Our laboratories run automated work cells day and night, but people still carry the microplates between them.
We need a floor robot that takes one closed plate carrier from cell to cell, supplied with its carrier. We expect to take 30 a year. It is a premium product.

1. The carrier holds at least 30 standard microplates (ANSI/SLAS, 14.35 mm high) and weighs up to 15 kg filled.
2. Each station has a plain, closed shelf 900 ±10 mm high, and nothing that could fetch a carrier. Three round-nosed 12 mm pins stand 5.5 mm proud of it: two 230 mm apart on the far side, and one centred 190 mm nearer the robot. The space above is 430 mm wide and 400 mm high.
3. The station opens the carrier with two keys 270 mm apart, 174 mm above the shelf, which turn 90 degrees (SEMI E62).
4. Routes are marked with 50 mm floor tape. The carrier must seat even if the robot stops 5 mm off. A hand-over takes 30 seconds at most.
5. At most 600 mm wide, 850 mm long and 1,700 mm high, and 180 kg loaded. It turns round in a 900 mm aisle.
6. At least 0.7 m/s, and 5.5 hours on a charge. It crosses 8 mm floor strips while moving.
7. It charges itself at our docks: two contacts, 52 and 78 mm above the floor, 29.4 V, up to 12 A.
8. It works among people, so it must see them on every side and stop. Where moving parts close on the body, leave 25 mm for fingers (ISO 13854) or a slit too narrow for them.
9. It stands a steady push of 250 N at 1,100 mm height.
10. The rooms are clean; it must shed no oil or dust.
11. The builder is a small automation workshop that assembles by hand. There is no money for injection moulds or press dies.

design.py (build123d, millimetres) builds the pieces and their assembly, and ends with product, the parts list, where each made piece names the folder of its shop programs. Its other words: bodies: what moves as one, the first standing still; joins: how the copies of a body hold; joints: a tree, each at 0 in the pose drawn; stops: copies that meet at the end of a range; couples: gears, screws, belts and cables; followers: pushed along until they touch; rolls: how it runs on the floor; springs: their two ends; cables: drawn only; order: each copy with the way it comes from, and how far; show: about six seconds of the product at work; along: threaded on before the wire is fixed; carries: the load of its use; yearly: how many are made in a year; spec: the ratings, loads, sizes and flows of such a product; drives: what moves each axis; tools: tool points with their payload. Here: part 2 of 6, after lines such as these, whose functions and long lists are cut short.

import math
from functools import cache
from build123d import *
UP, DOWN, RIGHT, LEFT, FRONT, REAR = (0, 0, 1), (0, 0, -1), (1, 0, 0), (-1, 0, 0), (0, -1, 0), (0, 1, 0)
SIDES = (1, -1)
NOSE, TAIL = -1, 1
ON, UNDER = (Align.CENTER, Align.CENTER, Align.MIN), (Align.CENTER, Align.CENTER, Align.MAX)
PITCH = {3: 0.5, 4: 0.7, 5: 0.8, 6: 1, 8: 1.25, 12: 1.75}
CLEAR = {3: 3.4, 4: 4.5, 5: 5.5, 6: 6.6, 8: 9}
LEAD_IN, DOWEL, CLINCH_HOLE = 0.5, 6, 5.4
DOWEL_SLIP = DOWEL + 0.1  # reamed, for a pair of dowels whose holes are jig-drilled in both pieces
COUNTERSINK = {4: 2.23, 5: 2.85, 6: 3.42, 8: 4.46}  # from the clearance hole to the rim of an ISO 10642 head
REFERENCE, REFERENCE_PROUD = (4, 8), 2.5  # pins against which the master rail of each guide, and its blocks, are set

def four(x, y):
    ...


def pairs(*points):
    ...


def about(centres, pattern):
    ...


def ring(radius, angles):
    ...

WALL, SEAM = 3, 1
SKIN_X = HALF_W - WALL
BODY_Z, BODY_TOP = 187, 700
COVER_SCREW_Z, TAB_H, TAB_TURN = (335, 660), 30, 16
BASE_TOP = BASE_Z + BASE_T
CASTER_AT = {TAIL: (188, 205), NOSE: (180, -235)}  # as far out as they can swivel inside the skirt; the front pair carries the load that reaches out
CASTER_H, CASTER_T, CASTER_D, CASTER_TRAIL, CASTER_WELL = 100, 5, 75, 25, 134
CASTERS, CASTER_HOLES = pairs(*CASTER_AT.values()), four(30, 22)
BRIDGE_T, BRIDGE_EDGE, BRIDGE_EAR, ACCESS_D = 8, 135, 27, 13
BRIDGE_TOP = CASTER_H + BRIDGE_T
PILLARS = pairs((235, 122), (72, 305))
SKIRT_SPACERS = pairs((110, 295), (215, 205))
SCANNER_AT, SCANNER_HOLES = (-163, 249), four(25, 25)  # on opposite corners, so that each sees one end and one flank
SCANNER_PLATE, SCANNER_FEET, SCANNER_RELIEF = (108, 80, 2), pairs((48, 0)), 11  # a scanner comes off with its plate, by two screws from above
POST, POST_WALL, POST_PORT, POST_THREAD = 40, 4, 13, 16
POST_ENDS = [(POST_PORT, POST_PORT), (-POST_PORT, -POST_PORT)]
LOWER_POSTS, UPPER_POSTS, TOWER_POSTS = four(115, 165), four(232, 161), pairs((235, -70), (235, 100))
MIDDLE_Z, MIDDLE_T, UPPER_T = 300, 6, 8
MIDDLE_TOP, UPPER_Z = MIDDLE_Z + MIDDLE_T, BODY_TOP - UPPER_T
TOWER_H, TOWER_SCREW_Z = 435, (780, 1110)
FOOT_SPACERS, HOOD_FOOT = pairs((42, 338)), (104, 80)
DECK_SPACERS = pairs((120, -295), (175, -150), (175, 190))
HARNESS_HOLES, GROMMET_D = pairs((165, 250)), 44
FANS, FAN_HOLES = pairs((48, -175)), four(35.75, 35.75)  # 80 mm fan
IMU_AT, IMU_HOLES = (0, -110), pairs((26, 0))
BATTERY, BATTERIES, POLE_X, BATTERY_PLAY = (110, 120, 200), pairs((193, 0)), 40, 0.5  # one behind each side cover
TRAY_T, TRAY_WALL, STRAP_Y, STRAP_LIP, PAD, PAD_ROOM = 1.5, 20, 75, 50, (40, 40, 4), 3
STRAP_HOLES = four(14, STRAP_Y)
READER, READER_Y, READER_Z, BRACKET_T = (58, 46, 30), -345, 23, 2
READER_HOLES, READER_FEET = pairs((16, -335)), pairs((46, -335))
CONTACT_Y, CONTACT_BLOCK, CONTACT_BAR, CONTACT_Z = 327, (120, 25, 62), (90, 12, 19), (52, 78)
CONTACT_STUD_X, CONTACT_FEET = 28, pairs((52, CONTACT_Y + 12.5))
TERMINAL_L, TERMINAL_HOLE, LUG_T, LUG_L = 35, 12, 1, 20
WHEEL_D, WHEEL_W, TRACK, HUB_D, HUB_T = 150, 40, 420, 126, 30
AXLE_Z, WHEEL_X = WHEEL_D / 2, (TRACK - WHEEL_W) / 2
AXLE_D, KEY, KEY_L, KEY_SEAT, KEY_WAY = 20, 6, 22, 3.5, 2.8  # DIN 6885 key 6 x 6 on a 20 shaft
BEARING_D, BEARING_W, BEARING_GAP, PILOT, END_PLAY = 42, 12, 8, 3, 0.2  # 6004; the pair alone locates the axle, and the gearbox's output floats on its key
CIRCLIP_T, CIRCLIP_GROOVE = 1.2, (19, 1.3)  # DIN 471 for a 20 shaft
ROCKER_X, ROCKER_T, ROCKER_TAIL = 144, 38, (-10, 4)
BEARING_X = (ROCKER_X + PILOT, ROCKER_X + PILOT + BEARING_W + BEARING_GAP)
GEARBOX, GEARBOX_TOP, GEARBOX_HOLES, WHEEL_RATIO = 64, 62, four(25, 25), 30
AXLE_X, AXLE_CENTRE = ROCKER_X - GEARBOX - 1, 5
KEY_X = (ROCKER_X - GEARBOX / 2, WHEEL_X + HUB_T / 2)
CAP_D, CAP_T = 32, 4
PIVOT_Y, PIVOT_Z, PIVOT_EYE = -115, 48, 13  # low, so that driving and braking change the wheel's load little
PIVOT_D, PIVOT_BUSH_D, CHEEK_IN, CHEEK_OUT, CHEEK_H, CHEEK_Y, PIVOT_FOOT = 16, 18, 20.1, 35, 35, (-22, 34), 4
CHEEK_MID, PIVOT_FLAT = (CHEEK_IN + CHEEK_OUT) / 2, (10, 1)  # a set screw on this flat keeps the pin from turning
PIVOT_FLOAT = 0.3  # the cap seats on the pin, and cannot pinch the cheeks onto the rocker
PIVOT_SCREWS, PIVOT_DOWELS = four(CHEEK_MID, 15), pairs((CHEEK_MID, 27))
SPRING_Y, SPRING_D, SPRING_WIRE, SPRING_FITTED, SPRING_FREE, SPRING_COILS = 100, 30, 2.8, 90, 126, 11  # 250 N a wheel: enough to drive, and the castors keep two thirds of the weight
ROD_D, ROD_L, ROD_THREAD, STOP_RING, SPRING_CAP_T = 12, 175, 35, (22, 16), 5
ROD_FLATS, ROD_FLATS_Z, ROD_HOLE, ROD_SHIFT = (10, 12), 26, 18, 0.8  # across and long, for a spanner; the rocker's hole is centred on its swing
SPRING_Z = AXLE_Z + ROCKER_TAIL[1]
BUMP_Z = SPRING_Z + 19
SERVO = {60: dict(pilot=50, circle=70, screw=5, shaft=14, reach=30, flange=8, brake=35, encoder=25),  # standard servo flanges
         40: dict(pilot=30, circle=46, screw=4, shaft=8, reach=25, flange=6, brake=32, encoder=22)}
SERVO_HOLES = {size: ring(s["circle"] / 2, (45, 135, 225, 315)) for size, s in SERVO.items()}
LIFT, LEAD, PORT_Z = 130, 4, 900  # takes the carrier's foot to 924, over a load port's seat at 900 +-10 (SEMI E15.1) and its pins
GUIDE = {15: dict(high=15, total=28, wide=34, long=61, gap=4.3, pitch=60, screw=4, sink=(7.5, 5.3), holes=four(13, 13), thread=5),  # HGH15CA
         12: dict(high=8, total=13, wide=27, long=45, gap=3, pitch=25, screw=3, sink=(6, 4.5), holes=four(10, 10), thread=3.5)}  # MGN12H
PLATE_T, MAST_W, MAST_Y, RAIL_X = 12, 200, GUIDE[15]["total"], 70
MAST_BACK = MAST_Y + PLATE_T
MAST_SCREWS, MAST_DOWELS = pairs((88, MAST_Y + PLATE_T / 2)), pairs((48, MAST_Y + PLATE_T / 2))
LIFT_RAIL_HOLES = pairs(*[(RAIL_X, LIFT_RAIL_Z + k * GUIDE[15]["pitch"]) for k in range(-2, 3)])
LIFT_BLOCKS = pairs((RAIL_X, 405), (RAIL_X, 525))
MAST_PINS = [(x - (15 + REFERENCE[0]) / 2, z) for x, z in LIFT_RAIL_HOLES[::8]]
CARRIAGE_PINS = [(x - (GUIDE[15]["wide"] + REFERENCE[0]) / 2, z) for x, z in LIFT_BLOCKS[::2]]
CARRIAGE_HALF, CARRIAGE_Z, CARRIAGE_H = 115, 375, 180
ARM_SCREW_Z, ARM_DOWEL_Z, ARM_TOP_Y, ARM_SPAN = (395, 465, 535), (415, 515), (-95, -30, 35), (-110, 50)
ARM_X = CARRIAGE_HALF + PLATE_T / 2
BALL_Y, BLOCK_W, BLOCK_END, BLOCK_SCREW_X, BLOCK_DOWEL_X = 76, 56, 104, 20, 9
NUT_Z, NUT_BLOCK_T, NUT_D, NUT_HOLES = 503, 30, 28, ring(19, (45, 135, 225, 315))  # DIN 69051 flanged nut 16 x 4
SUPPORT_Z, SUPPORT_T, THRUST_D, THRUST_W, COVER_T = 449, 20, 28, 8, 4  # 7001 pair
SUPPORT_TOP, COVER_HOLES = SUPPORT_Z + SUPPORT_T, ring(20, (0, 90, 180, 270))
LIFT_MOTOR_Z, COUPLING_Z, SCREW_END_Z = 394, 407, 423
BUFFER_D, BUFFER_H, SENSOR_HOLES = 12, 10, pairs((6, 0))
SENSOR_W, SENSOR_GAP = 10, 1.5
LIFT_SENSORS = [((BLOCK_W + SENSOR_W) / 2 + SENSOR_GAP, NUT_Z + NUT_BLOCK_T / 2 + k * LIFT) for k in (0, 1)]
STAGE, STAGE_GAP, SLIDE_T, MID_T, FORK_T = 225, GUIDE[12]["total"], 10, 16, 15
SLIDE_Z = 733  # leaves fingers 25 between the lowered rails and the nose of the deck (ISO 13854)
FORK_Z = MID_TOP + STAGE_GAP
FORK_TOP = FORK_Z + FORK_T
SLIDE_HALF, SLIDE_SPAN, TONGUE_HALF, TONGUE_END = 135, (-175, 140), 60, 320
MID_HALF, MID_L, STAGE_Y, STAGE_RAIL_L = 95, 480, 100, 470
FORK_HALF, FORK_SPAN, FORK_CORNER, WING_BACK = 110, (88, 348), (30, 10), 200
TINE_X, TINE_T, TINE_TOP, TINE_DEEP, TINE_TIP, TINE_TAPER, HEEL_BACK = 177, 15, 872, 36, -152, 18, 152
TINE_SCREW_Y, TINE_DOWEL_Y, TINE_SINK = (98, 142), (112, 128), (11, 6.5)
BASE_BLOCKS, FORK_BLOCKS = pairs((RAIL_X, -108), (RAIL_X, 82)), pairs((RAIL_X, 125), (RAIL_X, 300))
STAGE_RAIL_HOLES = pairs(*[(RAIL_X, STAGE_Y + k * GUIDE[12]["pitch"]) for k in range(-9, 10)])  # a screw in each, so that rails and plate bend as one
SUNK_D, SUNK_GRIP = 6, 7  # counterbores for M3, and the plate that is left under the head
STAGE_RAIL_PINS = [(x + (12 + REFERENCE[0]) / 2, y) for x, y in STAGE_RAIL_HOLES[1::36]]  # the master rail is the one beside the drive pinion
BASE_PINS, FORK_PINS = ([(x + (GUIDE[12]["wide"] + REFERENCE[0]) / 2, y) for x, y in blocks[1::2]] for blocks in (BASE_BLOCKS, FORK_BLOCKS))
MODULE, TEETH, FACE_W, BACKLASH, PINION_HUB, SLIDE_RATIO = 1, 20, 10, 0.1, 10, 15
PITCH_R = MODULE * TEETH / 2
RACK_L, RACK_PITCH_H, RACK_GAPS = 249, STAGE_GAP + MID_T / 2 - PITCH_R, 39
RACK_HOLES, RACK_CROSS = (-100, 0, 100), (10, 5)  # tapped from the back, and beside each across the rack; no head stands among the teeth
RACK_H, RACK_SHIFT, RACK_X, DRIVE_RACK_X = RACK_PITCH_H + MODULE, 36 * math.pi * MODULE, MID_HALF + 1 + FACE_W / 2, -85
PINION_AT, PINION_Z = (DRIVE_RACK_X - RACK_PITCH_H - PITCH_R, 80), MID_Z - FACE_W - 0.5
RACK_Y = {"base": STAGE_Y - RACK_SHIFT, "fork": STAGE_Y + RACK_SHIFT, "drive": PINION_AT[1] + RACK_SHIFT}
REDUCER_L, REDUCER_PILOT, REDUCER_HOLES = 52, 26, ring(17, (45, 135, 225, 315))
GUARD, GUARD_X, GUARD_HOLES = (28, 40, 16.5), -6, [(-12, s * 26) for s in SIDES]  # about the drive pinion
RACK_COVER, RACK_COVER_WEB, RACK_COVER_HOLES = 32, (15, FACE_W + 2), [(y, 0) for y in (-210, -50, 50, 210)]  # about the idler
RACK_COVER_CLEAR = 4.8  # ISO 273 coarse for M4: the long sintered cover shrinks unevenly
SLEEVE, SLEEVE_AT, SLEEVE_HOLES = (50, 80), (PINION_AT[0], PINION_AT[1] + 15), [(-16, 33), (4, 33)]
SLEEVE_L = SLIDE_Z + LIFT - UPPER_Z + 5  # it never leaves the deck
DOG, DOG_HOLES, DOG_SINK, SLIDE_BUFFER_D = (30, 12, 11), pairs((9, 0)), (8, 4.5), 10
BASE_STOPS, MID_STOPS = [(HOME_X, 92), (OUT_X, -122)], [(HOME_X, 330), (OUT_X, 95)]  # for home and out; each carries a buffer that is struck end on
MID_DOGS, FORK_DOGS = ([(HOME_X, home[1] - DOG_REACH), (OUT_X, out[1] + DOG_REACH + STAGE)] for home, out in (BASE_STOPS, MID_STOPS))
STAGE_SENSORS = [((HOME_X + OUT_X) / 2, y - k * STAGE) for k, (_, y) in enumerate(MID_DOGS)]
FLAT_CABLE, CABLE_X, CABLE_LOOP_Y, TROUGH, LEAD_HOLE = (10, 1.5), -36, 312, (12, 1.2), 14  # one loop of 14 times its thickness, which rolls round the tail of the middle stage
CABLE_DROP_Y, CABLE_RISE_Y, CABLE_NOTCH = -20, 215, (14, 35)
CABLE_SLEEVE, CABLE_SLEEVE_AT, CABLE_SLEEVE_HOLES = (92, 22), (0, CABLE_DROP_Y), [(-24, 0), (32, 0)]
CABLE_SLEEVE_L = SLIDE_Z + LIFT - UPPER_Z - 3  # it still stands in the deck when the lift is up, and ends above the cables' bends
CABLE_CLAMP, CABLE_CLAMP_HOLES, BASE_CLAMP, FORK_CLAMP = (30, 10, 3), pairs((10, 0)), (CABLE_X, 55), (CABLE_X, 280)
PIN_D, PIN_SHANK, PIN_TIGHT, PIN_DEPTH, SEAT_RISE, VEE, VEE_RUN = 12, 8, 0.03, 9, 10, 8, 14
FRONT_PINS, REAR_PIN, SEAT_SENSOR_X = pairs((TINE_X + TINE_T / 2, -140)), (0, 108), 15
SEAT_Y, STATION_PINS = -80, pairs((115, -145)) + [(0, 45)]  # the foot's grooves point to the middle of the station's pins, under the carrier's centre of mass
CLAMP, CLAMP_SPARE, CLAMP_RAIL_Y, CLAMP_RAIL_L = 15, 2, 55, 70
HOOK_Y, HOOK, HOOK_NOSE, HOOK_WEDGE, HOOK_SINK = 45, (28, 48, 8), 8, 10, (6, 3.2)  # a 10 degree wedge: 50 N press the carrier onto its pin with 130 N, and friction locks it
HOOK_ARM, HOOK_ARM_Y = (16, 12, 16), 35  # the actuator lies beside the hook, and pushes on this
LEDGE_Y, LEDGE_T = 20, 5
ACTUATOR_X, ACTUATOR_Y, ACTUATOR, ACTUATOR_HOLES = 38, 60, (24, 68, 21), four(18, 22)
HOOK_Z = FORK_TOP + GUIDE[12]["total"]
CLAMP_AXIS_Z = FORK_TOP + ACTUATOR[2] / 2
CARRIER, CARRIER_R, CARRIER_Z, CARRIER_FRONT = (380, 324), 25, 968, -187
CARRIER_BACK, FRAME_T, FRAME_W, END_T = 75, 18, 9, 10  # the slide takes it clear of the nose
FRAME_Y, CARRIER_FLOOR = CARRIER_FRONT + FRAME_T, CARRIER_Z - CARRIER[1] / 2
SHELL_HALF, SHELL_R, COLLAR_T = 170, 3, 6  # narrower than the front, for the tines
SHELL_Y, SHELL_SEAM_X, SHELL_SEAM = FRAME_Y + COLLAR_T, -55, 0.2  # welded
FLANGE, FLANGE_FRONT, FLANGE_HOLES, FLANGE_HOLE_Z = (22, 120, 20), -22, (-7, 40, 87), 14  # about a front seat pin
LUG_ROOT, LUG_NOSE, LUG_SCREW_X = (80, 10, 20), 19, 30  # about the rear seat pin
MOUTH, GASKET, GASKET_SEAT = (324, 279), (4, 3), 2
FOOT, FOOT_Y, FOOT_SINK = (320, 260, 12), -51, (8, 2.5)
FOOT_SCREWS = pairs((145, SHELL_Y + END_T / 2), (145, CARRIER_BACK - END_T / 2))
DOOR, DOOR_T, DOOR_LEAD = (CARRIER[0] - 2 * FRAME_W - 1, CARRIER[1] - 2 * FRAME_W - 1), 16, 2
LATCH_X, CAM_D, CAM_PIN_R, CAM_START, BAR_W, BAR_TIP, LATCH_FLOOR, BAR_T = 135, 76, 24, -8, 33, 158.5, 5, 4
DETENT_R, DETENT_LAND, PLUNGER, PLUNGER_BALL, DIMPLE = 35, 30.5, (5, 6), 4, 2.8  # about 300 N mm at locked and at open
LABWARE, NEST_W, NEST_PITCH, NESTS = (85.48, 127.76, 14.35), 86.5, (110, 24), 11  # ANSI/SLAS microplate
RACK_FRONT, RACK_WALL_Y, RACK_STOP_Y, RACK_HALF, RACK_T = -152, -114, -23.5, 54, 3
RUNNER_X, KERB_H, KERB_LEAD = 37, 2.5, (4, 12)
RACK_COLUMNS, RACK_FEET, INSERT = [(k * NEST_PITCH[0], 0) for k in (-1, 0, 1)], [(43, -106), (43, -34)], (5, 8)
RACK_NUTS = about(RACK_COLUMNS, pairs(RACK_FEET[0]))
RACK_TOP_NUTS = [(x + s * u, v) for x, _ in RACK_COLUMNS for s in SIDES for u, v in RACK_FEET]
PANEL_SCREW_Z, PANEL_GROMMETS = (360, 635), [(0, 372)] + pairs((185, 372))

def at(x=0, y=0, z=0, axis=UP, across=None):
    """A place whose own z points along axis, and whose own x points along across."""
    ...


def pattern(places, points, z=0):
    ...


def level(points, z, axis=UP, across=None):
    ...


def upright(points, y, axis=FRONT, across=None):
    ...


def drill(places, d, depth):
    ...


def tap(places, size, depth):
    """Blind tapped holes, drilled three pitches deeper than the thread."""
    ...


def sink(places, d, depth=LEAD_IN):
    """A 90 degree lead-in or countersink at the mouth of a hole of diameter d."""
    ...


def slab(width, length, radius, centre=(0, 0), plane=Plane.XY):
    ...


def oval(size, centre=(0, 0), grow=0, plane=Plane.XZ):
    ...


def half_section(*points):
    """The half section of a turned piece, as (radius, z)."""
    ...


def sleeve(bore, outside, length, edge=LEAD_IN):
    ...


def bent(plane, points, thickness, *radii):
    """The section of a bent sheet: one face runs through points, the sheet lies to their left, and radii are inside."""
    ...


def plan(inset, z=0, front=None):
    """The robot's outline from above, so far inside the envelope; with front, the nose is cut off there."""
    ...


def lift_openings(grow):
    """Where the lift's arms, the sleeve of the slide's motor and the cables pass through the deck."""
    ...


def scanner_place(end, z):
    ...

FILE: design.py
def bridge_plate(end, buried):
    """It carries two castors, two posts and a scanner. A driver passes through it to the buried screws."""
    here = lambda points: [(x, end * y) for x, y in points]
    with BuildPart() as part:
        extrude(plan(14), BRIDGE_T, dir=UP)
        split(bisect_by=Plane((0, end * (BRIDGE_EDGE - BRIDGE_EAR), 0), z_dir=(0, end, 0)))
        extrude(slab(2 * PILLARS[0][0] - 30, 2 * BRIDGE_EDGE, 12), BRIDGE_T, mode=Mode.SUBTRACT)
        extrude(slab(140, 60, 15, (0, end * 190)), BRIDGE_T, mode=Mode.SUBTRACT)
        drill(level(about(pairs(CASTER_AT[end]), CASTER_HOLES), BRIDGE_T), 8, BRIDGE_T)
        drill(level(here(PILLARS), BRIDGE_T), CLEAR[8], BRIDGE_T)
        drill(level(about(here(LOWER_POSTS[:2]), POST_ENDS), BRIDGE_T), CLEAR[6], BRIDGE_T)
        drill(pattern([scanner_place(end, BRIDGE_T)], SCANNER_HOLES), SCANNER_RELIEF, BRIDGE_T)
        drill(pattern([scanner_place(end, BRIDGE_T)], SCANNER_FEET), 5, BRIDGE_T)
        drill(level(here(SKIRT_SPACERS), BRIDGE_T), 4, BRIDGE_T)
        drill(level(buried, BRIDGE_T), ACCESS_D, BRIDGE_T)
    return part.part


def make_bridge():
    return bridge_plate(TAIL, CONTACT_FEET)


def make_front_bridge():
    return bridge_plate(NOSE, READER_FEET)


@cache
def make_scanner_plate():
    length, width, thickness = SCANNER_PLATE
    with BuildPart() as part:
        extrude(slab(length, width, 8), thickness)
        drill(level(SCANNER_HOLES + SCANNER_FEET, thickness), CLEAR[5], thickness)
    return part.part


@cache
def make_pillar():
    with BuildPart() as part:
        revolve(sleeve(CLEAR[8], 22, CASTER_H - BASE_TOP))
    return part.part


def post_section():
    """A closed 40 x 40 clean-room profile with a screw port in each corner."""
    with BuildSketch() as section:
        Rectangle(POST - 2 * POST_WALL, 12)
        Rectangle(12, POST - 2 * POST_WALL)
        fillet(vertices(), 2)
        with Locations(*four(POST_PORT, POST_PORT)):
            Circle((6 - PITCH[6]) / 2)
    return slab(POST, POST, 3) - section.sketch


def post(length, side_holes=()):
    with BuildPart() as part:
        extrude(post_section(), length, dir=UP)
        drill(level(POST_ENDS, 0, DOWN) + level(POST_ENDS, length), 6, POST_THREAD)
        for way, z in side_holes:
            drill([at(way[0] * POST / 2, way[1] * POST / 2, z, way)], 4, POST_WALL + 1)
    return part.part


@cache
def make_lower_post():
    return post(MIDDLE_Z - BRIDGE_TOP)


@cache
def make_upper_post():
    return post(UPPER_Z - MIDDLE_TOP, [(RIGHT, z - MIDDLE_TOP) for z in COVER_SCREW_Z] + [(way, z - MIDDLE_TOP) for z in PANEL_SCREW_Z for way in (FRONT, REAR)])


@cache
def make_tower_post():
    return post(TOWER_H, [(way, z - BODY_TOP) for z in TOWER_SCREW_Z for way in (RIGHT, LEFT)])


def make_middle_deck():
    with BuildPart() as part:
        extrude(slab(2 * (SKIN_X - WALL) - SEAM, 410, 10, (0, -15)), MIDDLE_T)
        extrude(slab(50, 60, 8, (0, BALL_Y + 4)), MIDDLE_T, mode=Mode.SUBTRACT)  # for the lift motor's tail
        drill(level(FANS, MIDDLE_T), 76, MIDDLE_T)
        drill(level(about(LOWER_POSTS + UPPER_POSTS, POST_ENDS) + MAST_SCREWS, MIDDLE_T), CLEAR[6], MIDDLE_T)
        drill(level(about(FANS, FAN_HOLES) + about([IMU_AT], IMU_HOLES), MIDDLE_T), 4, MIDDLE_T)
        drill(level(about(BATTERIES, STRAP_HOLES), MIDDLE_T), 5, MIDDLE_T)
        drill(level(MAST_DOWELS, MIDDLE_T), DOWEL_SLIP, MIDDLE_T)
    return part.part


def make_upper_deck():
    with BuildPart() as part:
        extrude(plan(2 * WALL + 0.5), UPPER_T, dir=UP)
        extrude(lift_openings(4), UPPER_T, dir=UP, mode=Mode.SUBTRACT)
        drill(level(HARNESS_HOLES, UPPER_T), GROMMET_D, UPPER_T)
        drill(level(about(UPPER_POSTS + TOWER_POSTS, POST_ENDS) + MAST_SCREWS, UPPER_T), CLEAR[6], UPPER_T)
        sink(level(MAST_SCREWS, UPPER_T), CLEAR[6], COUNTERSINK[6])
        drill(level(DECK_SPACERS + FOOT_SPACERS, UPPER_T), 4, UPPER_T)
        drill(level(MAST_DOWELS, UPPER_T), DOWEL_SLIP, UPPER_T)
    return part.part


@cache
def make_battery_tray():
    half = BATTERY[0] / 2 + BATTERY_PLAY + TRAY_T
    with BuildPart() as part:
        extrude(bent(Plane.XZ, [(-half, TRAY_WALL), (-half, 0), (half, 0), (half, TRAY_WALL)], TRAY_T, 2), STRAP_Y + 9, both=True)
        drill(level(STRAP_HOLES, TRAY_T), CLEAR[5], TRAY_T)
    return part.part


@cache
def make_battery_strap():
    leg, top = -BATTERY[1] / 2 - BATTERY_PLAY, BATTERY[2] + PAD_ROOM
    with BuildPart() as part:
        extrude(bent(Plane.YZ, [(-STRAP_Y - 9, 0), (leg, 0), (leg, top), (leg + STRAP_LIP, top)], TRAY_T, 1.5), 24, both=True)
        drill(level(STRAP_HOLES[2:], TRAY_T), CLEAR[5], TRAY_T)
    return part.part


def make_reader_bracket():
    leg, foot, top = READER[0] / 2 + 3, READER_FEET[0][0] + 8, READER_Z + READER[2] - BASE_TOP
    with BuildPart() as part:
        extrude(bent(Plane.XZ, [(-foot, 0), (-leg, 0), (-leg, top), (leg, top), (leg, 0), (foot, 0)], BRACKET_T, 2), 11, both=True)
        drill(level([(x, 0) for x, _ in READER_FEET], BRACKET_T) + level([(x, 0) for x, _ in READER_HOLES], top + BRACKET_T), CLEAR[4], BRACKET_T)
    return part.part


CONTACT_FACE, CONTACT_SEAT = CONTACT_Y + CONTACT_BLOCK[1], 3
CONTACT_STUDS, TERMINALS = [(s * CONTACT_STUD_X, z) for z in CONTACT_Z for s in SIDES], [(0, z) for z in CONTACT_Z]


def make_contact_block():
    width, depth, high = CONTACT_BLOCK
    with BuildPart() as part:
        extrude(slab(width, high, 3, (0, high / 2)), depth)
        for z in CONTACT_Z:
            extrude(oval(CONTACT_BAR, (0, z - BASE_TOP), 0.15, Plane.XY.offset(depth)), -CONTACT_SEAT, mode=Mode.SUBTRACT)
        drill(level(about([(0, -BASE_TOP)], CONTACT_STUDS), depth), CLEAR[5], depth)
        drill(level(about([(0, -BASE_TOP)], TERMINALS), depth), TERMINAL_HOLE, depth)  # the terminals stand free of the plastic
        drill([at(x, high, y - CONTACT_Y, REAR) for x, y in CONTACT_FEET], CLEAR[6], high)
    return part.part


@cache
def make_contact_bar():
    with BuildPart() as part:
        extrude(oval(CONTACT_BAR, plane=Plane.XY), -CONTACT_BAR[2])
        tap(level(pairs((CONTACT_STUD_X, 0)) + [(0, 0)], 0), 5, 10)
    return part.part


# ---- Drive modules
@cache
def make_rocker():
    half, seat, drop, (under, over) = GEARBOX / 2, ROCKER_T - PILOT + END_PLAY, PIVOT_Z - AXLE_Z, ROCKER_TAIL
    nose, neck, tail = PIVOT_Y - PIVOT_EYE, half + 40, SPRING_Y + 20
    with BuildPart() as part:
        with BuildSketch():
            Polygon((nose, drop - PIVOT_EYE - 1.5), (-half - 8, -half), (half + 2, -half), (neck, under), (tail, under),
                    (tail, over), (neck, over), (half + 2, half), (-half - 8, half), (nose, drop + 8), align=None)
            fillet(vertices().group_by(Axis.X)[0], PIVOT_EYE - 1)
            fillet([v for v in vertices() if v.X > SPRING_Y], 4)
            fillet([v for v in vertices() if PIVOT_Y + 10 < v.X < SPRING_Y], 20)
        extrude(amount=ROCKER_T)
        drill([at(axis=DOWN)], BEARING_D, seat)
        sink([at(axis=DOWN)], BEARING_D)
        drill([at(axis=DOWN)], BEARING_D - 6, ROCKER_T)
        drill([at(PIVOT_Y, drop, axis=DOWN)], PIVOT_BUSH_D, ROCKER_T)
        sink([at(PIVOT_Y, drop, axis=DOWN), at(PIVOT_Y, drop, ROCKER_T)], PIVOT_BUSH_D)
        drill(level(GEARBOX_HOLES, ROCKER_T), CLEAR[5], ROCKER_T)
        drill([at(SPRING_Y + ROD_SHIFT, over, ROCKER_T / 2, REAR)], ROD_HOLE, over - under)
    return part.part


def make_left_rocker():
    with BuildPart() as part:
        mirror(make_rocker(), Plane.XZ)
    return part.part


@cache
def make_pivot_block():
    rise, (front, back) = PIVOT_Z - BASE_TOP, CHEEK_Y
    with BuildPart() as part:
        extrude(slab(2 * CHEEK_OUT, back - front, 2, (0, (front + back) / 2)), CHEEK_H)
        with Locations((0, 0, PIVOT_FOOT)):
            Box(2 * CHEEK_IN, 2 * back, CHEEK_H, align=ON, mode=Mode.SUBTRACT)
        mouths = [at(s * CHEEK_OUT, 0, rise, (s, 0, 0)) for s in SIDES]
        drill(mouths[:1], PIVOT_D, 2 * CHEEK_OUT)
        sink(mouths, PIVOT_D)
        drill(level(PIVOT_SCREWS, CHEEK_H), CLEAR[6], CHEEK_H)
        drill(level(PIVOT_DOWELS, 0, DOWN), DOWEL_SLIP, 12)
        drill([at(-CHEEK_MID, 0, CHEEK_H), at(CHEEK_MID, 0, CHEEK_H)], 6, CHEEK_H - rise)
    return part.part


@cache
def make_pivot_pin():
    r, length = PIVOT_D / 2 - 0.02, 2 * CHEEK_OUT + PIVOT_FLOAT
    with BuildPart() as part:
        revolve(half_section((0, -4), (10.5, -4), (11, -3.5), (11, 0), (r, 0), (r, length - 1), (r - 1, length), (0, length)))
        with Locations((PIVOT_D / 2 - PIVOT_FLAT[1], 0, CHEEK_OUT - CHEEK_MID)):
            Box(PIVOT_D, PIVOT_D, PIVOT_FLAT[0], align=(Align.MIN, Align.CENTER, Align.CENTER), mode=Mode.SUBTRACT)
        tap([at(z=length)], 8, 16)
    return part.part


@cache
def make_end_cap():
    with BuildPart() as part:
        revolve(sleeve(CLEAR[8], CAP_D, CAP_T))
    return part.part


AXLE_L = WHEEL_X + HUB_T - 1 - AXLE_X


@cache
def axle_blank():
    r, collar, centre = AXLE_D / 2, (BEARING_X[1] + BEARING_W - AXLE_X, WHEEL_X - AXLE_X), AXLE_CENTRE / 2
    with BuildPart() as part:
        revolve(half_section((0, centre), (centre, 0), (r - 1, 0), (r, 1), (r, collar[0]), (13, collar[0]), (13, collar[1]), (r - 0.01, collar[1]), (r - 0.01, AXLE_L - 1), (r - 1, AXLE_L), (0, AXLE_L)))
    return part.part


@cache
def make_axle():
    r = AXLE_D / 2
    with BuildPart() as part:
        add(axle_blank())
        for x in KEY_X:
            extrude(oval((KEY_L, KEY), plane=Plane((r - KEY_SEAT, 0, x - AXLE_X), UP, RIGHT)), 4, mode=Mode.SUBTRACT)
        with Locations((0, 0, BEARING_X[0] - AXLE_X - CIRCLIP_GROOVE[1])):
            add(tube(CIRCLIP_GROOVE[0], AXLE_D + 2, CIRCLIP_GROOVE[1]), mode=Mode.SUBTRACT)
        tap([at(z=AXLE_L)], 8, 16)
        sink([at(z=AXLE_L)], 8)
    return part.part


@cache
def make_inner_spacer():
    with BuildPart() as part:
        revolve(sleeve(AXLE_D + 0.2, 26, BEARING_GAP, 0.3))
    return part.part


@cache
def make_outer_spacer():
    with BuildPart() as part:
        revolve(sleeve(BEARING_D - 6, BEARING_D - 0.2, BEARING_GAP, 0.3))
    return part.part


def keyway(length):
    Box(AXLE_D / 2 + KEY_WAY, KEY, length, align=(Align.MIN, Align.CENTER, Align.MIN), mode=Mode.SUBTRACT)


@cache
def make_wheel_hub():
    r, rim = AXLE_D / 2, HUB_D / 2
    with BuildPart() as part:
        revolve(half_section((r + 1, 0), (rim, 0), (rim, WHEEL_W), (rim - 8, WHEEL_W), (rim - 13, HUB_T), (r, HUB_T), (r, 1)))
        keyway(HUB_T)
        drill(level(ring(34, range(30, 390, 60)), HUB_T), 20, HUB_T)
    return part.part


@cache
def make_tyre():
    with BuildPart() as part:
        with BuildSketch(Plane.XZ):
            with Locations((HUB_D / 2, 0)):
                Rectangle((WHEEL_D - HUB_D) / 2, WHEEL_W, align=Align.MIN)
            fillet(vertices().group_by(Axis.X)[-1], 5)
        revolve()
    return part.part


@cache
def make_spring_rod():
    r = ROD_D / 2
    with BuildPart() as part:
        revolve(half_section((0, 0), (r - LEAD_IN, 0), (r, LEAD_IN), (r, ROD_L - 1.5), (r - 1.5, ROD_L), (0, ROD_L)))
        with Locations(*[at(s * ROD_FLATS[0] / 2, 0, ROD_FLATS_Z, (s, 0, 0)) for s in SIDES]):
            Box(ROD_D, ROD_FLATS[1], r, align=ON, mode=Mode.SUBTRACT)
        tap([at(axis=DOWN)], 8, 14)
    return part.part


@cache
def make_spring():
    with BuildPart() as part:
        Cylinder(SPRING_D / 2, SPRING_FITTED, align=ON)
        Cylinder(SPRING_D / 2 - SPRING_WIRE, SPRING_FITTED, align=ON, mode=Mode.SUBTRACT)
    return part.part


@cache
def make_spring_cap():
    """The spring's upper seat; its spigot guides the coils and backs the bump stop."""
    r, spigot = ROD_D / 2 + 0.25, SPRING_Z + SPRING_FITTED - BUMP_Z - STOP_RING[1]
    with BuildPart() as part:
        revolve(half_section((r, -spigot), (9.5, -spigot), (10.5, 1 - spigot), (10.5, 0), (16, 0), (16, SPRING_CAP_T - LEAD_IN), (16 - LEAD_IN, SPRING_CAP_T), (r, SPRING_CAP_T)))
    return part.part


# ---- Lift
MAST_H = UPPER_Z - MIDDLE_TOP
BLOCK_SCREWS = pairs((BLOCK_SCREW_X, SUPPORT_Z + SUPPORT_T / 2), (BLOCK_SCREW_X, LIFT_MOTOR_Z + PLATE_T / 2))
NUT_BLOCK_SCREWS = pairs((BLOCK_SCREW_X, NUT_Z + NUT_BLOCK_T / 2))
BLOCK_DOWELS, NUT_BLOCK_DOWELS = (pairs(*[(BLOCK_DOWEL_X, z) for _, z in screws[::2]]) for screws in (BLOCK_SCREWS, NUT_BLOCK_SCREWS))
REFERENCE_HOLE = REFERENCE[0] - 0.02


def make_mast():
    on_face = lambda points: level(about([(0, -MIDDLE_TOP)], points), PLATE_T)
    on_ends = lambda points: [at(x, y, PLATE_T / 2, way) for x, _ in points for y, way in ((0, FRONT), (MAST_H, REAR))]
    with BuildPart() as part:
        Box(MAST_W, MAST_H, PLATE_T, align=(Align.CENTER, Align.MIN, Align.MIN))
        extrude(slab(BLOCK_W + 2 * SENSOR_GAP, NUT_BLOCK_T + LIFT + 2 * BUFFER_H, 7, (0, NUT_Z + (NUT_BLOCK_T + LIFT) / 2 - MIDDLE_TOP)), PLATE_T, mode=Mode.SUBTRACT)
        drill(on_face(LIFT_RAIL_HOLES), 4, PLATE_T)
        drill(on_face(BLOCK_SCREWS), CLEAR[6], PLATE_T)
        drill(on_face(BLOCK_DOWELS), DOWEL + 0.03, PLATE_T)
        drill(on_face(MAST_PINS), REFERENCE_HOLE, PLATE_T)
        drill(on_face(about(LIFT_SENSORS, [(0, u) for u, _ in SENSOR_HOLES])), 3, PLATE_T)
        tap(on_ends(MAST_SCREWS), 6, 16)
        drill(on_ends(MAST_DOWELS), DOWEL - 0.02, 12)
    return part.part


def make_carriage():
    on_face = lambda points: level(about([(0, -CARRIAGE_Z)], points), PLATE_T)
    on_edges = lambda heights: [at(s * CARRIAGE_HALF, z - CARRIAGE_Z, PLATE_T / 2, (s, 0, 0)) for z in heights for s in SIDES]
    with BuildPart() as part:
        Box(2 * CARRIAGE_HALF, CARRIAGE_H, PLATE_T, align=(Align.CENTER, Align.MIN, Align.MIN))
        extrude(slab(76, 84, 12, (0, 68)), PLATE_T, mode=Mode.SUBTRACT)
        drill(on_face(about(LIFT_BLOCKS, GUIDE[15]["holes"])), CLEAR[4], PLATE_T)
        drill(on_face(NUT_BLOCK_SCREWS), CLEAR[6], PLATE_T)
        drill(on_face(NUT_BLOCK_DOWELS), DOWEL + 0.03, PLATE_T)
        drill(on_face(CARRIAGE_PINS), REFERENCE_HOLE, PLATE_T)
        tap(on_edges(ARM_SCREW_Z), 6, 15)
        drill(on_edges(ARM_DOWEL_Z), DOWEL - 0.02, 10)
    return part.part


ARM_DOWEL_Y = (ARM_TOP_Y[0] + ARM_TOP_Y[1]) / 2

@cache
def make_lift_arm():
    """What rises through the deck is straight and closed, so that it shears nothing."""
    front, back = ARM_SPAN
    top, straight = SLIDE_Z - CARRIAGE_Z, UPPER_Z - LIFT - CARRIAGE_Z
    with BuildPart() as part:
        with BuildSketch():
            Polygon((-26, 0), (14, 0), (back, straight), (back, top), (front, top), (front, straight), align=None)
            fillet([v for v in vertices() if v.Y < top - 1], 10)
        extrude(amount=PLATE_T)
        drill(level([(-55, straight - 32)], PLATE_T), 50, PLATE_T)
        drill(level([(-PLATE_T / 2, z - CARRIAGE_Z) for z in ARM_SCREW_Z], PLATE_T), CLEAR[6], PLATE_T)
        drill(level([(-PLATE_T / 2, z - CARRIAGE_Z) for z in ARM_DOWEL_Z], PLATE_T), DOWEL + 0.03, PLATE_T)
        tap([at(y, top, PLATE_T / 2, REAR) for y in ARM_TOP_Y], 6, 17)
        drill([at(ARM_DOWEL_Y, top, PLATE_T / 2, REAR)], DOWEL - 0.02, 12)
    return part.part


def screw_block(start, thickness):
    """A block round the ball screw's axis, with two tapped holes and two dowel holes in the end that it is held by."""
    with BuildPart() as part:
        with BuildSketch():
            with Locations((0, start - BALL_Y)):
                Rectangle(BLOCK_W, BLOCK_END - start, align=(Align.CENTER, Align.MIN))
            fillet(vertices().group_by(Axis.Y)[-1], 8)
        extrude(amount=thickness)
        tap([at(s * BLOCK_SCREW_X, start - BALL_Y, thickness / 2, FRONT) for s in SIDES], 6, 11 if thickness == PLATE_T else 16)
        drill([at(s * BLOCK_DOWEL_X, start - BALL_Y, thickness / 2, FRONT) for s in SIDES], DOWEL - 0.02, 10)
    return part.part


LIFT_BUFFER_Y = MAST_Y + PLATE_T / 2


def make_nut_block():
    with BuildPart() as part:
        add(screw_block(0, NUT_BLOCK_T))
        drill([at(axis=DOWN)], NUT_D + 0.04, NUT_BLOCK_T)
        sink([at(axis=DOWN)], NUT_D + 0.04)
        tap(level(NUT_HOLES, 0, DOWN), 5, 12)
        drill([at(0, LIFT_BUFFER_Y - BALL_Y, 0, DOWN)], 4, NUT_BLOCK_T)
    return part.part


def make_bearing_block():
    with BuildPart() as part:
        add(screw_block(MAST_BACK, SUPPORT_T))
        drill([at(z=SUPPORT_T)], THRUST_D, 2 * THRUST_W)
        sink([at(z=SUPPORT_T)], THRUST_D)
        drill([at(z=SUPPORT_T)], THRUST_D - 4, SUPPORT_T)
        tap(level(COVER_HOLES, SUPPORT_T), 4, 9)
    return part.part


def make_bearing_cover():
    with BuildPart() as part:
        Cylinder(26, COVER_T, align=ON)
        drill([at(z=COVER_T)], THRUST_D - 5, COVER_T)
        drill(level(COVER_HOLES, COVER_T), CLEAR[4], COVER_T)
    return part.part


def make_motor_plate():
    with BuildPart() as part:
        add(screw_block(MAST_BACK, PLATE_T))
        drill([at(axis=DOWN)], SERVO[40]["pilot"], PLATE_T)
        sink([at(axis=DOWN)], SERVO[40]["pilot"])
        drill(level(SERVO_HOLES[40], PLATE_T), 4, PLATE_T)
    return part.part


# ---- Telescopic slide, fork and clamp
BASE_BLOCK_HOLES, FORK_BLOCK_HOLES = about(BASE_BLOCKS, GUIDE[12]["holes"]), about(FORK_BLOCKS, GUIDE[12]["holes"])
BASE_RACK_HOLES, FORK_RACK_HOLES = ([(RACK_X, RACK_Y[name] + u) for u in RACK_HOLES] for name in ("base", "fork"))
DRIVE_RACK_HOLES = [(DRIVE_RACK_X - RACK_CROSS[1], RACK_Y["drive"] + u + RACK_CROSS[0]) for u in RACK_HOLES]
CLAMP_RAIL_HOLES = [(0, CLAMP_RAIL_Y + s * GUIDE[12]["pitch"]) for s in SIDES]
ACTUATOR_AT = (ACTUATOR_X, ACTUATOR_Y + ACTUATOR[1] / 2)
ACTUATOR_SCREWS = about([ACTUATOR_AT], ACTUATOR_HOLES)
ARM_TOP_SCREWS = pairs(*[(ARM_X, y) for y in ARM_TOP_Y])
SEAT_SENSOR = (SEAT_SENSOR_X, REAR_PIN[1])
SLIDE_SENSOR_HOLES, SEAT_SENSOR_HOLES = (about(centres, [(0, u) for u, _ in SENSOR_HOLES]) for centres in (STAGE_SENSORS, [SEAT_SENSOR]))


def clamp_place(z):
    return at(*REAR_PIN, z, UP, REAR)


def counterbore(places, thickness):
    """Holes for sunk M3 screws."""
    drill(places, CLEAR[3], thickness)
    drill(places, SUNK_D, thickness - SUNK_GRIP)


def trough(start, end, z):
    """The flat cable's bed, from z upward; it runs out at the plate's end."""
    extrude(slab(TROUGH[0], end - start + 2 * TROUGH[0], 5.5, (CABLE_X, (start + end + 2 * TROUGH[0]) / 2), Plane.XY.offset(z)), TROUGH[1], mode=Mode.SUBTRACT)


def make_slide_base():
    front, back = SLIDE_SPAN
    side = [(SLIDE_HALF, front), (SLIDE_HALF, back), (TONGUE_HALF, back), (TONGUE_HALF, TONGUE_END)]
    with BuildPart() as part:
        with BuildSketch():
            Polygon(*side, *[(-x, y) for x, y in side[::-1]], align=None)
            fillet(vertices(), 8)
            with Locations((STAGE_SENSORS[0][0], CABLE_DROP_Y)):  # for the sensors' leads
                RectangleRounded(TROUGH[0], 26, 5.5, mode=Mode.SUBTRACT)
        extrude(amount=SLIDE_T)
        trough(CABLE_DROP_Y, TONGUE_END, SLIDE_T - TROUGH[1])
        drill([at(CABLE_X, CABLE_DROP_Y, SLIDE_T)], LEAD_HOLE, SLIDE_T)
        counterbore(level(BASE_BLOCK_HOLES + BASE_RACK_HOLES, 0, DOWN), SLIDE_T)
        drill(level(BASE_PINS, SLIDE_T), REFERENCE_HOLE, SLIDE_T)
        drill([at(*PINION_AT, 0, DOWN)], REDUCER_PILOT, SLIDE_T)
        sink([at(*PINION_AT, 0, DOWN)], REDUCER_PILOT)
        drill(level(about([PINION_AT], REDUCER_HOLES), SLIDE_T), CLEAR[4], SLIDE_T)
        drill(level(about([SLEEVE_AT], SLEEVE_HOLES), SLIDE_T), CLEAR[3], SLIDE_T)
        counterbore(level(about([CABLE_SLEEVE_AT], CABLE_SLEEVE_HOLES), SLIDE_T), SLIDE_T)  # the stop dogs pass over these heads
        drill(level(ARM_TOP_SCREWS, SLIDE_T), CLEAR[6], SLIDE_T)
        drill(level(pairs((ARM_X, ARM_DOWEL_Y)), SLIDE_T), DOWEL + 0.03, SLIDE_T)
        drill(level(about(BASE_STOPS, DOG_HOLES), SLIDE_T), 4, SLIDE_T)
        drill(level(SLIDE_SENSOR_HOLES + about([PINION_AT], GUARD_HOLES) + about([BASE_CLAMP], CABLE_CLAMP_HOLES), SLIDE_T), 3, SLIDE_T)
    return part.part


def make_middle_stage():
    """A solid plate with a pair of rails on each face; the notch in its tail guides the flat cable's loop."""
    on_edge = lambda points: [at(MID_HALF, STAGE_Y + y, MID_T / 2, RIGHT) for y, _ in points]
    with BuildPart() as part:
        extrude(slab(2 * MID_HALF, MID_L, 8, (0, STAGE_Y)), MID_T)
        extrude(slab(CABLE_NOTCH[0], 2 * CABLE_NOTCH[1], 5.5, (CABLE_X, STAGE_Y + MID_L / 2)), MID_T, mode=Mode.SUBTRACT)
        drill(level(STAGE_RAIL_HOLES, MID_T), 3, MID_T)
        drill(level(STAGE_RAIL_PINS, MID_T), REFERENCE_HOLE, MID_T)
        drill(level(about(MID_DOGS + MID_STOPS, DOG_HOLES), MID_T), 4, MID_T)
        counterbore(level(DRIVE_RACK_HOLES, MID_T), MID_T)
        tap(on_edge([(0, 0)]), 6, 11)
        tap(on_edge(RACK_COVER_HOLES), 4, 12)
    return part.part


def make_fork():
    """The back of the fork: a plate behind the carrier, with a wing to each tine."""
    front, back = FORK_SPAN
    side = [(TINE_X, front), (TINE_X, HEEL_BACK), (FORK_HALF, WING_BACK), (FORK_HALF, back - FORK_CORNER[1]), (FORK_HALF - FORK_CORNER[0], back)]
    on_wings = lambda ys: [at(s * TINE_X, y, FORK_T / 2, (s, 0, 0)) for y in ys for s in SIDES]
    with BuildPart() as part:
        with BuildSketch():
            Polygon(*side, *[(-x, y) for x, y in side[::-1]], align=None)
            fillet([v for v in vertices() if abs(v.X) < TINE_X - 1], 8)
        extrude(amount=FORK_T)
        trough(CABLE_RISE_Y, back, 0)
        drill([at(CABLE_X, CABLE_RISE_Y, FORK_T)], LEAD_HOLE, FORK_T)
        counterbore(level(FORK_BLOCK_HOLES + FORK_RACK_HOLES, FORK_T), FORK_T)
        drill(level(FORK_PINS, FORK_T), REFERENCE_HOLE, FORK_T)
        drill([at(*REAR_PIN, FORK_T)], PIN_SHANK, FORK_T)
        sink([at(*REAR_PIN, FORK_T)], PIN_SHANK)
        tap(pattern([clamp_place(FORK_T)], CLAMP_RAIL_HOLES + ACTUATOR_SCREWS) + level(SEAT_SENSOR_HOLES, FORK_T), 3, 8)
        tap(level(about([FORK_CLAMP], CABLE_CLAMP_HOLES), 0, DOWN), 3, 8)
        tap(level(about(FORK_DOGS, DOG_HOLES), 0, DOWN), 4, 8)
        tap(on_wings(TINE_SCREW_Y), 6, 14)
        drill(on_wings(TINE_DOWEL_Y), DOWEL - 0.02, 10)
    return part.part


@cache
def make_right_tine():
    """Its x runs to the tail and its y up from the fork's underside. The blade stays 32 over a station's seat, even when it lets go."""
    front, top = FORK_SPAN[0], TINE_TOP - FORK_Z
    under = top - TINE_DEEP
    pin = at(FRONT_PINS[0][1], top, TINE_T / 2, REAR)
    with BuildPart() as part:
        with BuildSketch():
            Polygon((front, -3), (HEEL_BACK, -3), (HEEL_BACK, 2 * FORK_T), (front + 8, top), (TINE_TIP, top), (TINE_TIP, under + TINE_TAPER), (TINE_TIP + 5 * TINE_TAPER, under), (front, under), align=None)
            fillet([v for v in vertices() if abs(v.X - front) < 0.1 and v.Y > 0], 14)
            fillet([v for v in vertices() if v.Y < 0 or not TINE_TIP + 1 < v.X < front + 1], 3)
        extrude(amount=TINE_T)
        screws = level([(y, FORK_T / 2) for y in TINE_SCREW_Y], TINE_T)
        drill(screws, CLEAR[6], TINE_T)
        drill(screws, *TINE_SINK)
        drill(level([(y, FORK_T / 2) for y in TINE_DOWEL_Y], TINE_T), DOWEL + 0.03, TINE_T)
        drill([pin], PIN_SHANK, PIN_DEPTH + 2)
        sink([pin], PIN_SHANK)
    return part.part


def make_left_tine():
    with BuildPart() as part:
        mirror(make_right_tine(), Plane.XY)
    return part.part


PRESSURE = math.radians(20)


@cache
def make_rack():
    lean, pitch, root = math.tan(PRESSURE), math.pi * MODULE, RACK_PITCH_H - 1.25 * MODULE
    foot, mouth = (pitch / 4 + BACKLASH / 2 + (z - RACK_PITCH_H) * lean for z in (root, RACK_H))
    gaps = [(k * pitch + u, z) for k in range(RACK_GAPS, -RACK_GAPS - 1, -1) for u, z in ((mouth, RACK_H), (foot, root), (-foot, root), (-mouth, RACK_H))]
    with BuildPart() as part:
        with BuildSketch(Plane.XZ):
            Polygon((-RACK_L / 2, 0), (RACK_L / 2, 0), (RACK_L / 2, RACK_H), *gaps, (-RACK_L / 2, RACK_H), align=None)
        extrude(amount=FACE_W / 2, both=True)
        tap([at(u, axis=DOWN) for u in RACK_HOLES], 3, 6)
        drill(upright([(u + RACK_CROSS[0], RACK_CROSS[1]) for u in RACK_HOLES], -FACE_W / 2), 3, FACE_W)
    return part.part


@cache
def gear_outline():
    """Involute teeth, with one tooth on +x."""
    base, tip, root = PITCH_R * math.cos(PRESSURE), PITCH_R + MODULE, PITCH_R - 1.25 * MODULE
    involute = lambda r: math.tan(math.acos(base / r)) - math.acos(base / r)
    half = lambda r: math.degrees((math.pi * MODULE / 2 - BACKLASH) / (2 * PITCH_R) + involute(PITCH_R) - involute(max(r, base)))
    radii, step = [base + (tip - base) * f for f in (0, 0.2, 0.5, 1)], 360 / TEETH
    point = lambda r, s, turn=0: ring(r, [turn + s * half(r)])[0]
    with BuildLine() as tooth:
        for s in SIDES:
            Line(point(root, s), point(base, s))
            Spline(*[point(r, s) for r in radii])
        ThreePointArc(point(tip, -1), (tip, 0), point(tip, 1))
        Line(point(root, 1), point(root, -1, step))
    with BuildSketch() as outline:
        make_face([edge.rotate(Axis.Z, k * step) for k in range(TEETH) for edge in tooth.edges()])
    return outline.sketch


def make_drive_pinion():
    with BuildPart() as part:
        extrude(gear_outline(), FACE_W, dir=UP)
        Cylinder(8.5, PINION_HUB, align=UNDER)
        drill([at(z=FACE_W)], SERVO[40]["shaft"], FACE_W + PINION_HUB)
        sink([at(z=-PINION_HUB, axis=DOWN)], SERVO[40]["shaft"])
        drill([at(-8.5, 0, -PINION_HUB / 2, LEFT)], 4, 8.5)
    return part.part


def make_pinion_guard():
    """A hood over the drive pinion, which ends 1 short of the rack."""
    width, length, high = GUARD
    with BuildPart() as part:
        extrude(slab(width, length, 1, (GUARD_X, 0)), high)
        extrude(slab(12, 2 * GUARD_HOLES[0][1] + 12, 3, (GUARD_HOLES[0][0], 0)), WALL)
        extrude(slab(width + 4, length - 2 * WALL, 2, (GUARD_X + WALL + 2, 0)), high - WALL, mode=Mode.SUBTRACT)
        drill(level(GUARD_HOLES, WALL), CLEAR[3], WALL)
    return part.part


def make_rack_cover():
    """It runs the length of the middle stage's right edge. Its web fills the room between the two racks, and shuts the idler in."""
    high, deep = RACK_COVER_WEB
    with BuildPart() as part:
        Box(MID_L - 16, high, deep, align=ON)
        extrude(slab(MID_L - 16, RACK_COVER, 3, plane=Plane.XY.offset(deep)), WALL)
        drill([at(z=deep)], 2 * (PITCH_R + 2 * MODULE), deep)
        drill([at(z=deep + WALL)], 14, WALL)  # for the head of the idler's stud
        drill(level(RACK_COVER_HOLES, deep + WALL), RACK_COVER_CLEAR, deep + WALL)
    return part.part


def make_motor_sleeve():
    """A smooth tube round the slide's motor and its plugs, so that the gap in the deck stays at 4 all through the lift."""
    with BuildPart() as part:
        extrude(slab(*SLEEVE, 4) - slab(SLEEVE[0] - 2 * WALL, SLEEVE[1] - 2 * WALL, 1), SLEEVE_L, dir=DOWN)
        with Locations(*level(SLEEVE_HOLES, 0)):
            Box(9, 10, 14, align=UNDER)
        drill(level(SLEEVE_HOLES, 0), 2.3, 12)
    return part.part


def make_cable_sleeve():
    """A smooth tube round the slide's cables, which keeps fingers from the lift's carriage under the deck."""
    width, deep = CABLE_SLEEVE
    with BuildPart() as part:
        extrude(slab(width, deep, 4) - slab(width - 2 * WALL, deep - 2 * WALL, 1), CABLE_SLEEVE_L, dir=DOWN)
        with Locations(*level(CABLE_SLEEVE_HOLES, 0)):
            Box(9, deep - WALL, 17, align=UNDER)
        drill(level(CABLE_SLEEVE_HOLES, 0), 2.3, 15)
    return part.part


@cache
def make_cable_clamp():
    with BuildPart() as part:
        extrude(slab(*CABLE_CLAMP[:2], 3), CABLE_CLAMP[2])
        drill(level(CABLE_CLAMP_HOLES, CABLE_CLAMP[2]), CLEAR[3], CABLE_CLAMP[2])
    return part.part


def make_idler_pinion():
    with BuildPart() as part:
        extrude(gear_outline(), FACE_W, dir=UP)
        drill([at(z=FACE_W)], 10, FACE_W)
        sink([at(z=FACE_W)], 10)
    return part.part


@cache
def make_stop_dog():
    with BuildPart() as part:
        extrude(slab(DOG[0], DOG[1], 2), DOG[2])
        drill(level(DOG_HOLES, DOG[2]), CLEAR[4], DOG[2])
        drill(level(DOG_HOLES, DOG[2]), *DOG_SINK)
        drill([at(0, DOG[1] / 2, DOG[2] / 2, REAR)], 4, DOG[1])  # for a buffer's stud
    return part.part


FOOT_Z, LUG_Z, FLANGE_Z = CARRIER_FLOOR - FOOT[2], FORK_TOP + SEAT_RISE, TINE_TOP + SEAT_RISE


@cache
def make_seat_pin():
    r, shank, neck = PIN_D / 2, (PIN_SHANK + PIN_TIGHT) / 2, SEAT_RISE + VEE - PIN_D / 2 * math.sqrt(2)
    with BuildPart() as part:
        with BuildSketch(Plane.XZ):
            with BuildLine():
                Polyline((0, neck + r), (0, -PIN_DEPTH), (shank - LEAD_IN, -PIN_DEPTH), (shank, LEAD_IN - PIN_DEPTH), (shank, -LEAD_IN))
                RadiusArc((shank, -LEAD_IN), (shank + LEAD_IN, 0), LEAD_IN)
                Polyline((shank + LEAD_IN, 0), (r, 0), (r, neck))
                RadiusArc((r, neck), (0, neck + r), -r)
            make_face()
        revolve()
    return part.part


def wedge(y):
    """The height of the hook's wedge at the hook's own y; shut, it bears on the edge of the ledge on the carrier's lug."""
    return LUG_Z + LEDGE_T - HOOK_Z + (LEDGE_Y - HOOK_Y - y) * math.tan(math.radians(HOOK_WEDGE))


def make_hook():
    (width, length, high), (wide, long, tall) = HOOK, HOOK_ARM
    root, tip, y = -length / 2, -length / 2 - HOOK_NOSE, HOOK_ARM_Y - HOOK_Y
    with BuildPart() as part:
        with BuildSketch():
            side = [(width / 2, y - long / 2), (ACTUATOR_X + wide / 2, y - long / 2), (ACTUATOR_X + wide / 2, y + long / 2), (width / 2, y + long / 2)]
            Polygon((-width / 2, tip), (width / 2, tip), *side, (width / 2, -root), (-width / 2, -root), align=None)
            fillet([v for v in vertices() if abs(v.X - width / 2) < 0.1 and abs(v.Y - y) < long], 5.5)
        extrude(amount=high)
        with Locations((ACTUATOR_X, y, high)):
            Box(wide, long, tall, align=UNDER)
        with BuildSketch(Plane.YZ):
            Polygon((tip, 0), (root + CLAMP_SPARE, 0), (root + CLAMP_SPARE, wedge(root + CLAMP_SPARE)), (tip, wedge(tip)), align=None)
        extrude(amount=width / 2, both=True, mode=Mode.SUBTRACT)
        drill(level(GUIDE[12]["holes"], high), CLEAR[3], high)
        drill(level(GUIDE[12]["holes"], high), *HOOK_SINK)
        drill([at(ACTUATOR_X, y + long / 2, CLAMP_AXIS_Z - HOOK_Z, REAR)], 4, long)
    return part.part


# ---- Carrier
LATCHES = pairs((LATCH_X, 0))
RIB_FLOOR, KEEP_FLOOR = LATCH_FLOOR + BAR_T + 0.4, LATCH_FLOOR + BAR_T + 0.2


def make_carrier_frame():
    with BuildPart() as part:
        extrude(slab(*CARRIER, CARRIER_R), FRAME_T)
        extrude(slab(DOOR[0] + 1, DOOR[1] + 1, CARRIER_R - FRAME_W), FRAME_T, mode=Mode.SUBTRACT)
        for x, y in four(LATCH_X, BAR_TIP - 9):  # keeps for the latch bars
            extrude(slab(BAR_W + 8, 20, 3.5, (x, y)), KEEP_FLOOR, mode=Mode.SUBTRACT)
    return part.part


def carrier_end():
    with BuildPart() as part:
        extrude(slab(2 * (SHELL_HALF - WALL), CARRIER[1] - 2 * WALL, SHELL_R), END_T)
        tap([at(x, WALL - CARRIER[1] / 2, END_T / 2, FRONT) for x, _ in FOOT_SCREWS[:2]], 4, 14)
    return part.part


def round_mouth(grow):
    return slab(MOUTH[0] + 2 * grow, MOUTH[1] + 2 * grow, 8 + grow)


def make_carrier_collar():
    """A plate as large as the frame, with a spigot that goes into the shell."""
    face = END_T + COLLAR_T
    with BuildPart() as part:
        add(carrier_end())
        extrude(slab(*CARRIER, CARRIER_R, plane=Plane.XY.offset(END_T)), COLLAR_T)
        extrude(round_mouth(0), face, mode=Mode.SUBTRACT)
        extrude(round_mouth(GASKET[0] + 1).moved(Pos(0, 0, face)), -GASKET_SEAT, mode=Mode.SUBTRACT)
    return part.part


def make_gasket():
    with BuildPart() as part:
        extrude(round_mouth(GASKET[0] + 0.3) - round_mouth(0.3), GASKET[1], dir=UP)
    return part.part


LUG_SCREWS = pairs((LUG_SCREW_X, LUG_Z + LUG_ROOT[2] / 2))
FLANGE_SCREWS_AT = [(FRONT_PINS[0][1] + y, FLANGE_Z + FLANGE_HOLE_Z) for y in FLANGE_HOLES]


def make_carrier_back():
    with BuildPart() as part:
        add(carrier_end())
        drill(level(about([(0, -CARRIER_Z)], LUG_SCREWS), END_T), 4, END_T)
    return part.part


def make_carrier_shell():
    x, z = SHELL_HALF, CARRIER[1]
    with BuildPart() as part:
        section = bent(Plane.XZ.offset(-SHELL_Y), [(SHELL_SEAM_X + SHELL_SEAM, 0), (x, 0), (x, z), (-x, z), (-x, 0), (SHELL_SEAM_X, 0)], WALL, SHELL_R)
        extrude(section, CARRIER_BACK - SHELL_Y, dir=REAR)
        drill(level(RACK_NUTS, WALL) + level(RACK_TOP_NUTS, z), CLEAR[4], WALL)
        sink(level(RACK_TOP_NUTS, z), CLEAR[4], COUNTERSINK[4])
        drill([at(x, u, v - CARRIER_FLOOR, RIGHT) for u, v in FLANGE_SCREWS_AT], CLEAR[4], 2 * x)
        for u, v in FOOT_SCREWS:
            extrude(slab(CLEAR[4], 12, 2, (u, v + math.copysign(3.5, v))), WALL, mode=Mode.SUBTRACT)
    return part.part


GROOVES = [(x, y, math.degrees(math.atan2(y - SEAT_Y, x))) for x, y in STATION_PINS]


def vee_groove(x, y, angle):
    with BuildSketch() as mouth:
        with Locations((x, y)):
            SlotCenterToCenter(VEE_RUN, 2 * VEE, rotation=angle)
    extrude(mouth.sketch, VEE - 0.05, taper=45, mode=Mode.SUBTRACT)


def make_carrier_foot():
    """The carrier's half of the station's kinematic mount, as on a wafer pod (SEMI E57): three radial V-grooves. Nothing of the robot reaches under it."""
    with BuildPart() as part:
        extrude(slab(FOOT[0], FOOT[1], 12, (0, FOOT_Y)), FOOT[2])
        with BuildSketch():
            with Locations(*pairs((105, 25))):
                RectangleRounded(64, 44, 10)
            with Locations((0, FOOT_Y)):
                RectangleRounded(64, 88, 10)
        extrude(amount=FOOT[2], mode=Mode.SUBTRACT)
        for groove in GROOVES:
            vee_groove(*groove)
        drill(level(FOOT_SCREWS + RACK_NUTS, 0, DOWN), CLEAR[4], FOOT[2])
        drill(level(FOOT_SCREWS + RACK_NUTS, 0, DOWN), *FOOT_SINK)
    return part.part


@cache
def make_carrier_flange():
    """A side flange, as on a wafer pod. The V-groove across it takes a tine's pin."""
    width, length, high = FLANGE
    with BuildPart() as part:
        extrude(slab(width, length, 2, (0, FLANGE_FRONT + length / 2)), high)
        with BuildSketch(Plane.YZ):
            Polygon((-VEE, 0), (VEE, 0), (0, VEE), align=None)
        extrude(amount=width, both=True, mode=Mode.SUBTRACT)
        drill([at(width / 2, y, FLANGE_HOLE_Z, RIGHT) for y in FLANGE_HOLES], 4, width)
    return part.part


def make_carrier_lug():
    """It stands out of the carrier's back: a V-groove for the fork's rear pin, and a ledge for the hook."""
    (width, deep, high), back = LUG_ROOT, CARRIER_BACK - REAR_PIN[1]
    with BuildPart() as part:
        for half, top in ((LEDGE_Y, LEDGE_T), (HOOK_Y - HOOK[1] / 2 - HOOK_NOSE - CLAMP_SPARE, high)):
            side = [(width / 2, back), (width / 2, back + deep), (half, back + deep), (half, LUG_NOSE)]
            with BuildSketch():
                Polygon(*side, *[(-x, y) for x, y in side[::-1]], align=None)
                fillet([v for v in vertices() if abs(v.X) < half + 0.1 and v.Y < 0], 5.5)
            extrude(amount=top)
        vee_groove(0, 0, 90)
        drill(upright(about([(0, -LUG_Z)], LUG_SCREWS), back), CLEAR[4], deep)
    return part.part


RACK_HIGH, RACK_BOSS = CARRIER[1] - 2 * WALL, INSERT[1] + 3


@cache
def make_plate_rack():
    """One side of a stack of eleven nests, the same either way up. Its runners carry each plate all the way to the stop; its wall stands back for a gripper's fingers."""
    back, wall, kerb = RACK_STOP_Y + RACK_T, RACK_HALF - RACK_T, NEST_W / 2
    shelves = [Plane.XY.offset((k - NESTS / 2) * NEST_PITCH[1]) for k in range(NESTS + 1)]
    with BuildPart() as part:
        with BuildSketch():
            Polygon((wall, RACK_WALL_Y), (RACK_HALF, RACK_WALL_Y), (RACK_HALF, back), (RUNNER_X, back), (RUNNER_X, RACK_STOP_Y), (wall, RACK_STOP_Y), align=None)
        extrude(amount=RACK_HIGH / 2, both=True)
        for x, lead_in, high in ((RUNNER_X, KERB_LEAD[0], 0), (kerb, KERB_LEAD[1], KERB_H)):
            with BuildSketch(*shelves):
                Polygon((x, RACK_STOP_Y), (x, RACK_FRONT + lead_in), (x + KERB_LEAD[0], RACK_FRONT), (wall, RACK_FRONT), (wall, RACK_STOP_Y), align=None)
            extrude(amount=RACK_T / 2 + high, both=True)
        ends = level(RACK_FEET, RACK_HIGH / 2) + level(RACK_FEET, -RACK_HIGH / 2, DOWN)
        with Locations(*[place * Pos(RUNNER_X - RACK_FEET[0][0], 0) for place in ends]):
            Box(wall - RUNNER_X, 12, RACK_BOSS, align=(Align.MIN, Align.CENTER, Align.MAX))
        drill(ends, INSERT[0], INSERT[1] + 1.5)
    return part.part


DISC_Z = RIB_FLOOR + 0.2
PLUNGERS, PLUNGER_Z = about(LATCHES, [(DETENT_R, 0)]), RIB_FLOOR - PLUNGER[1]
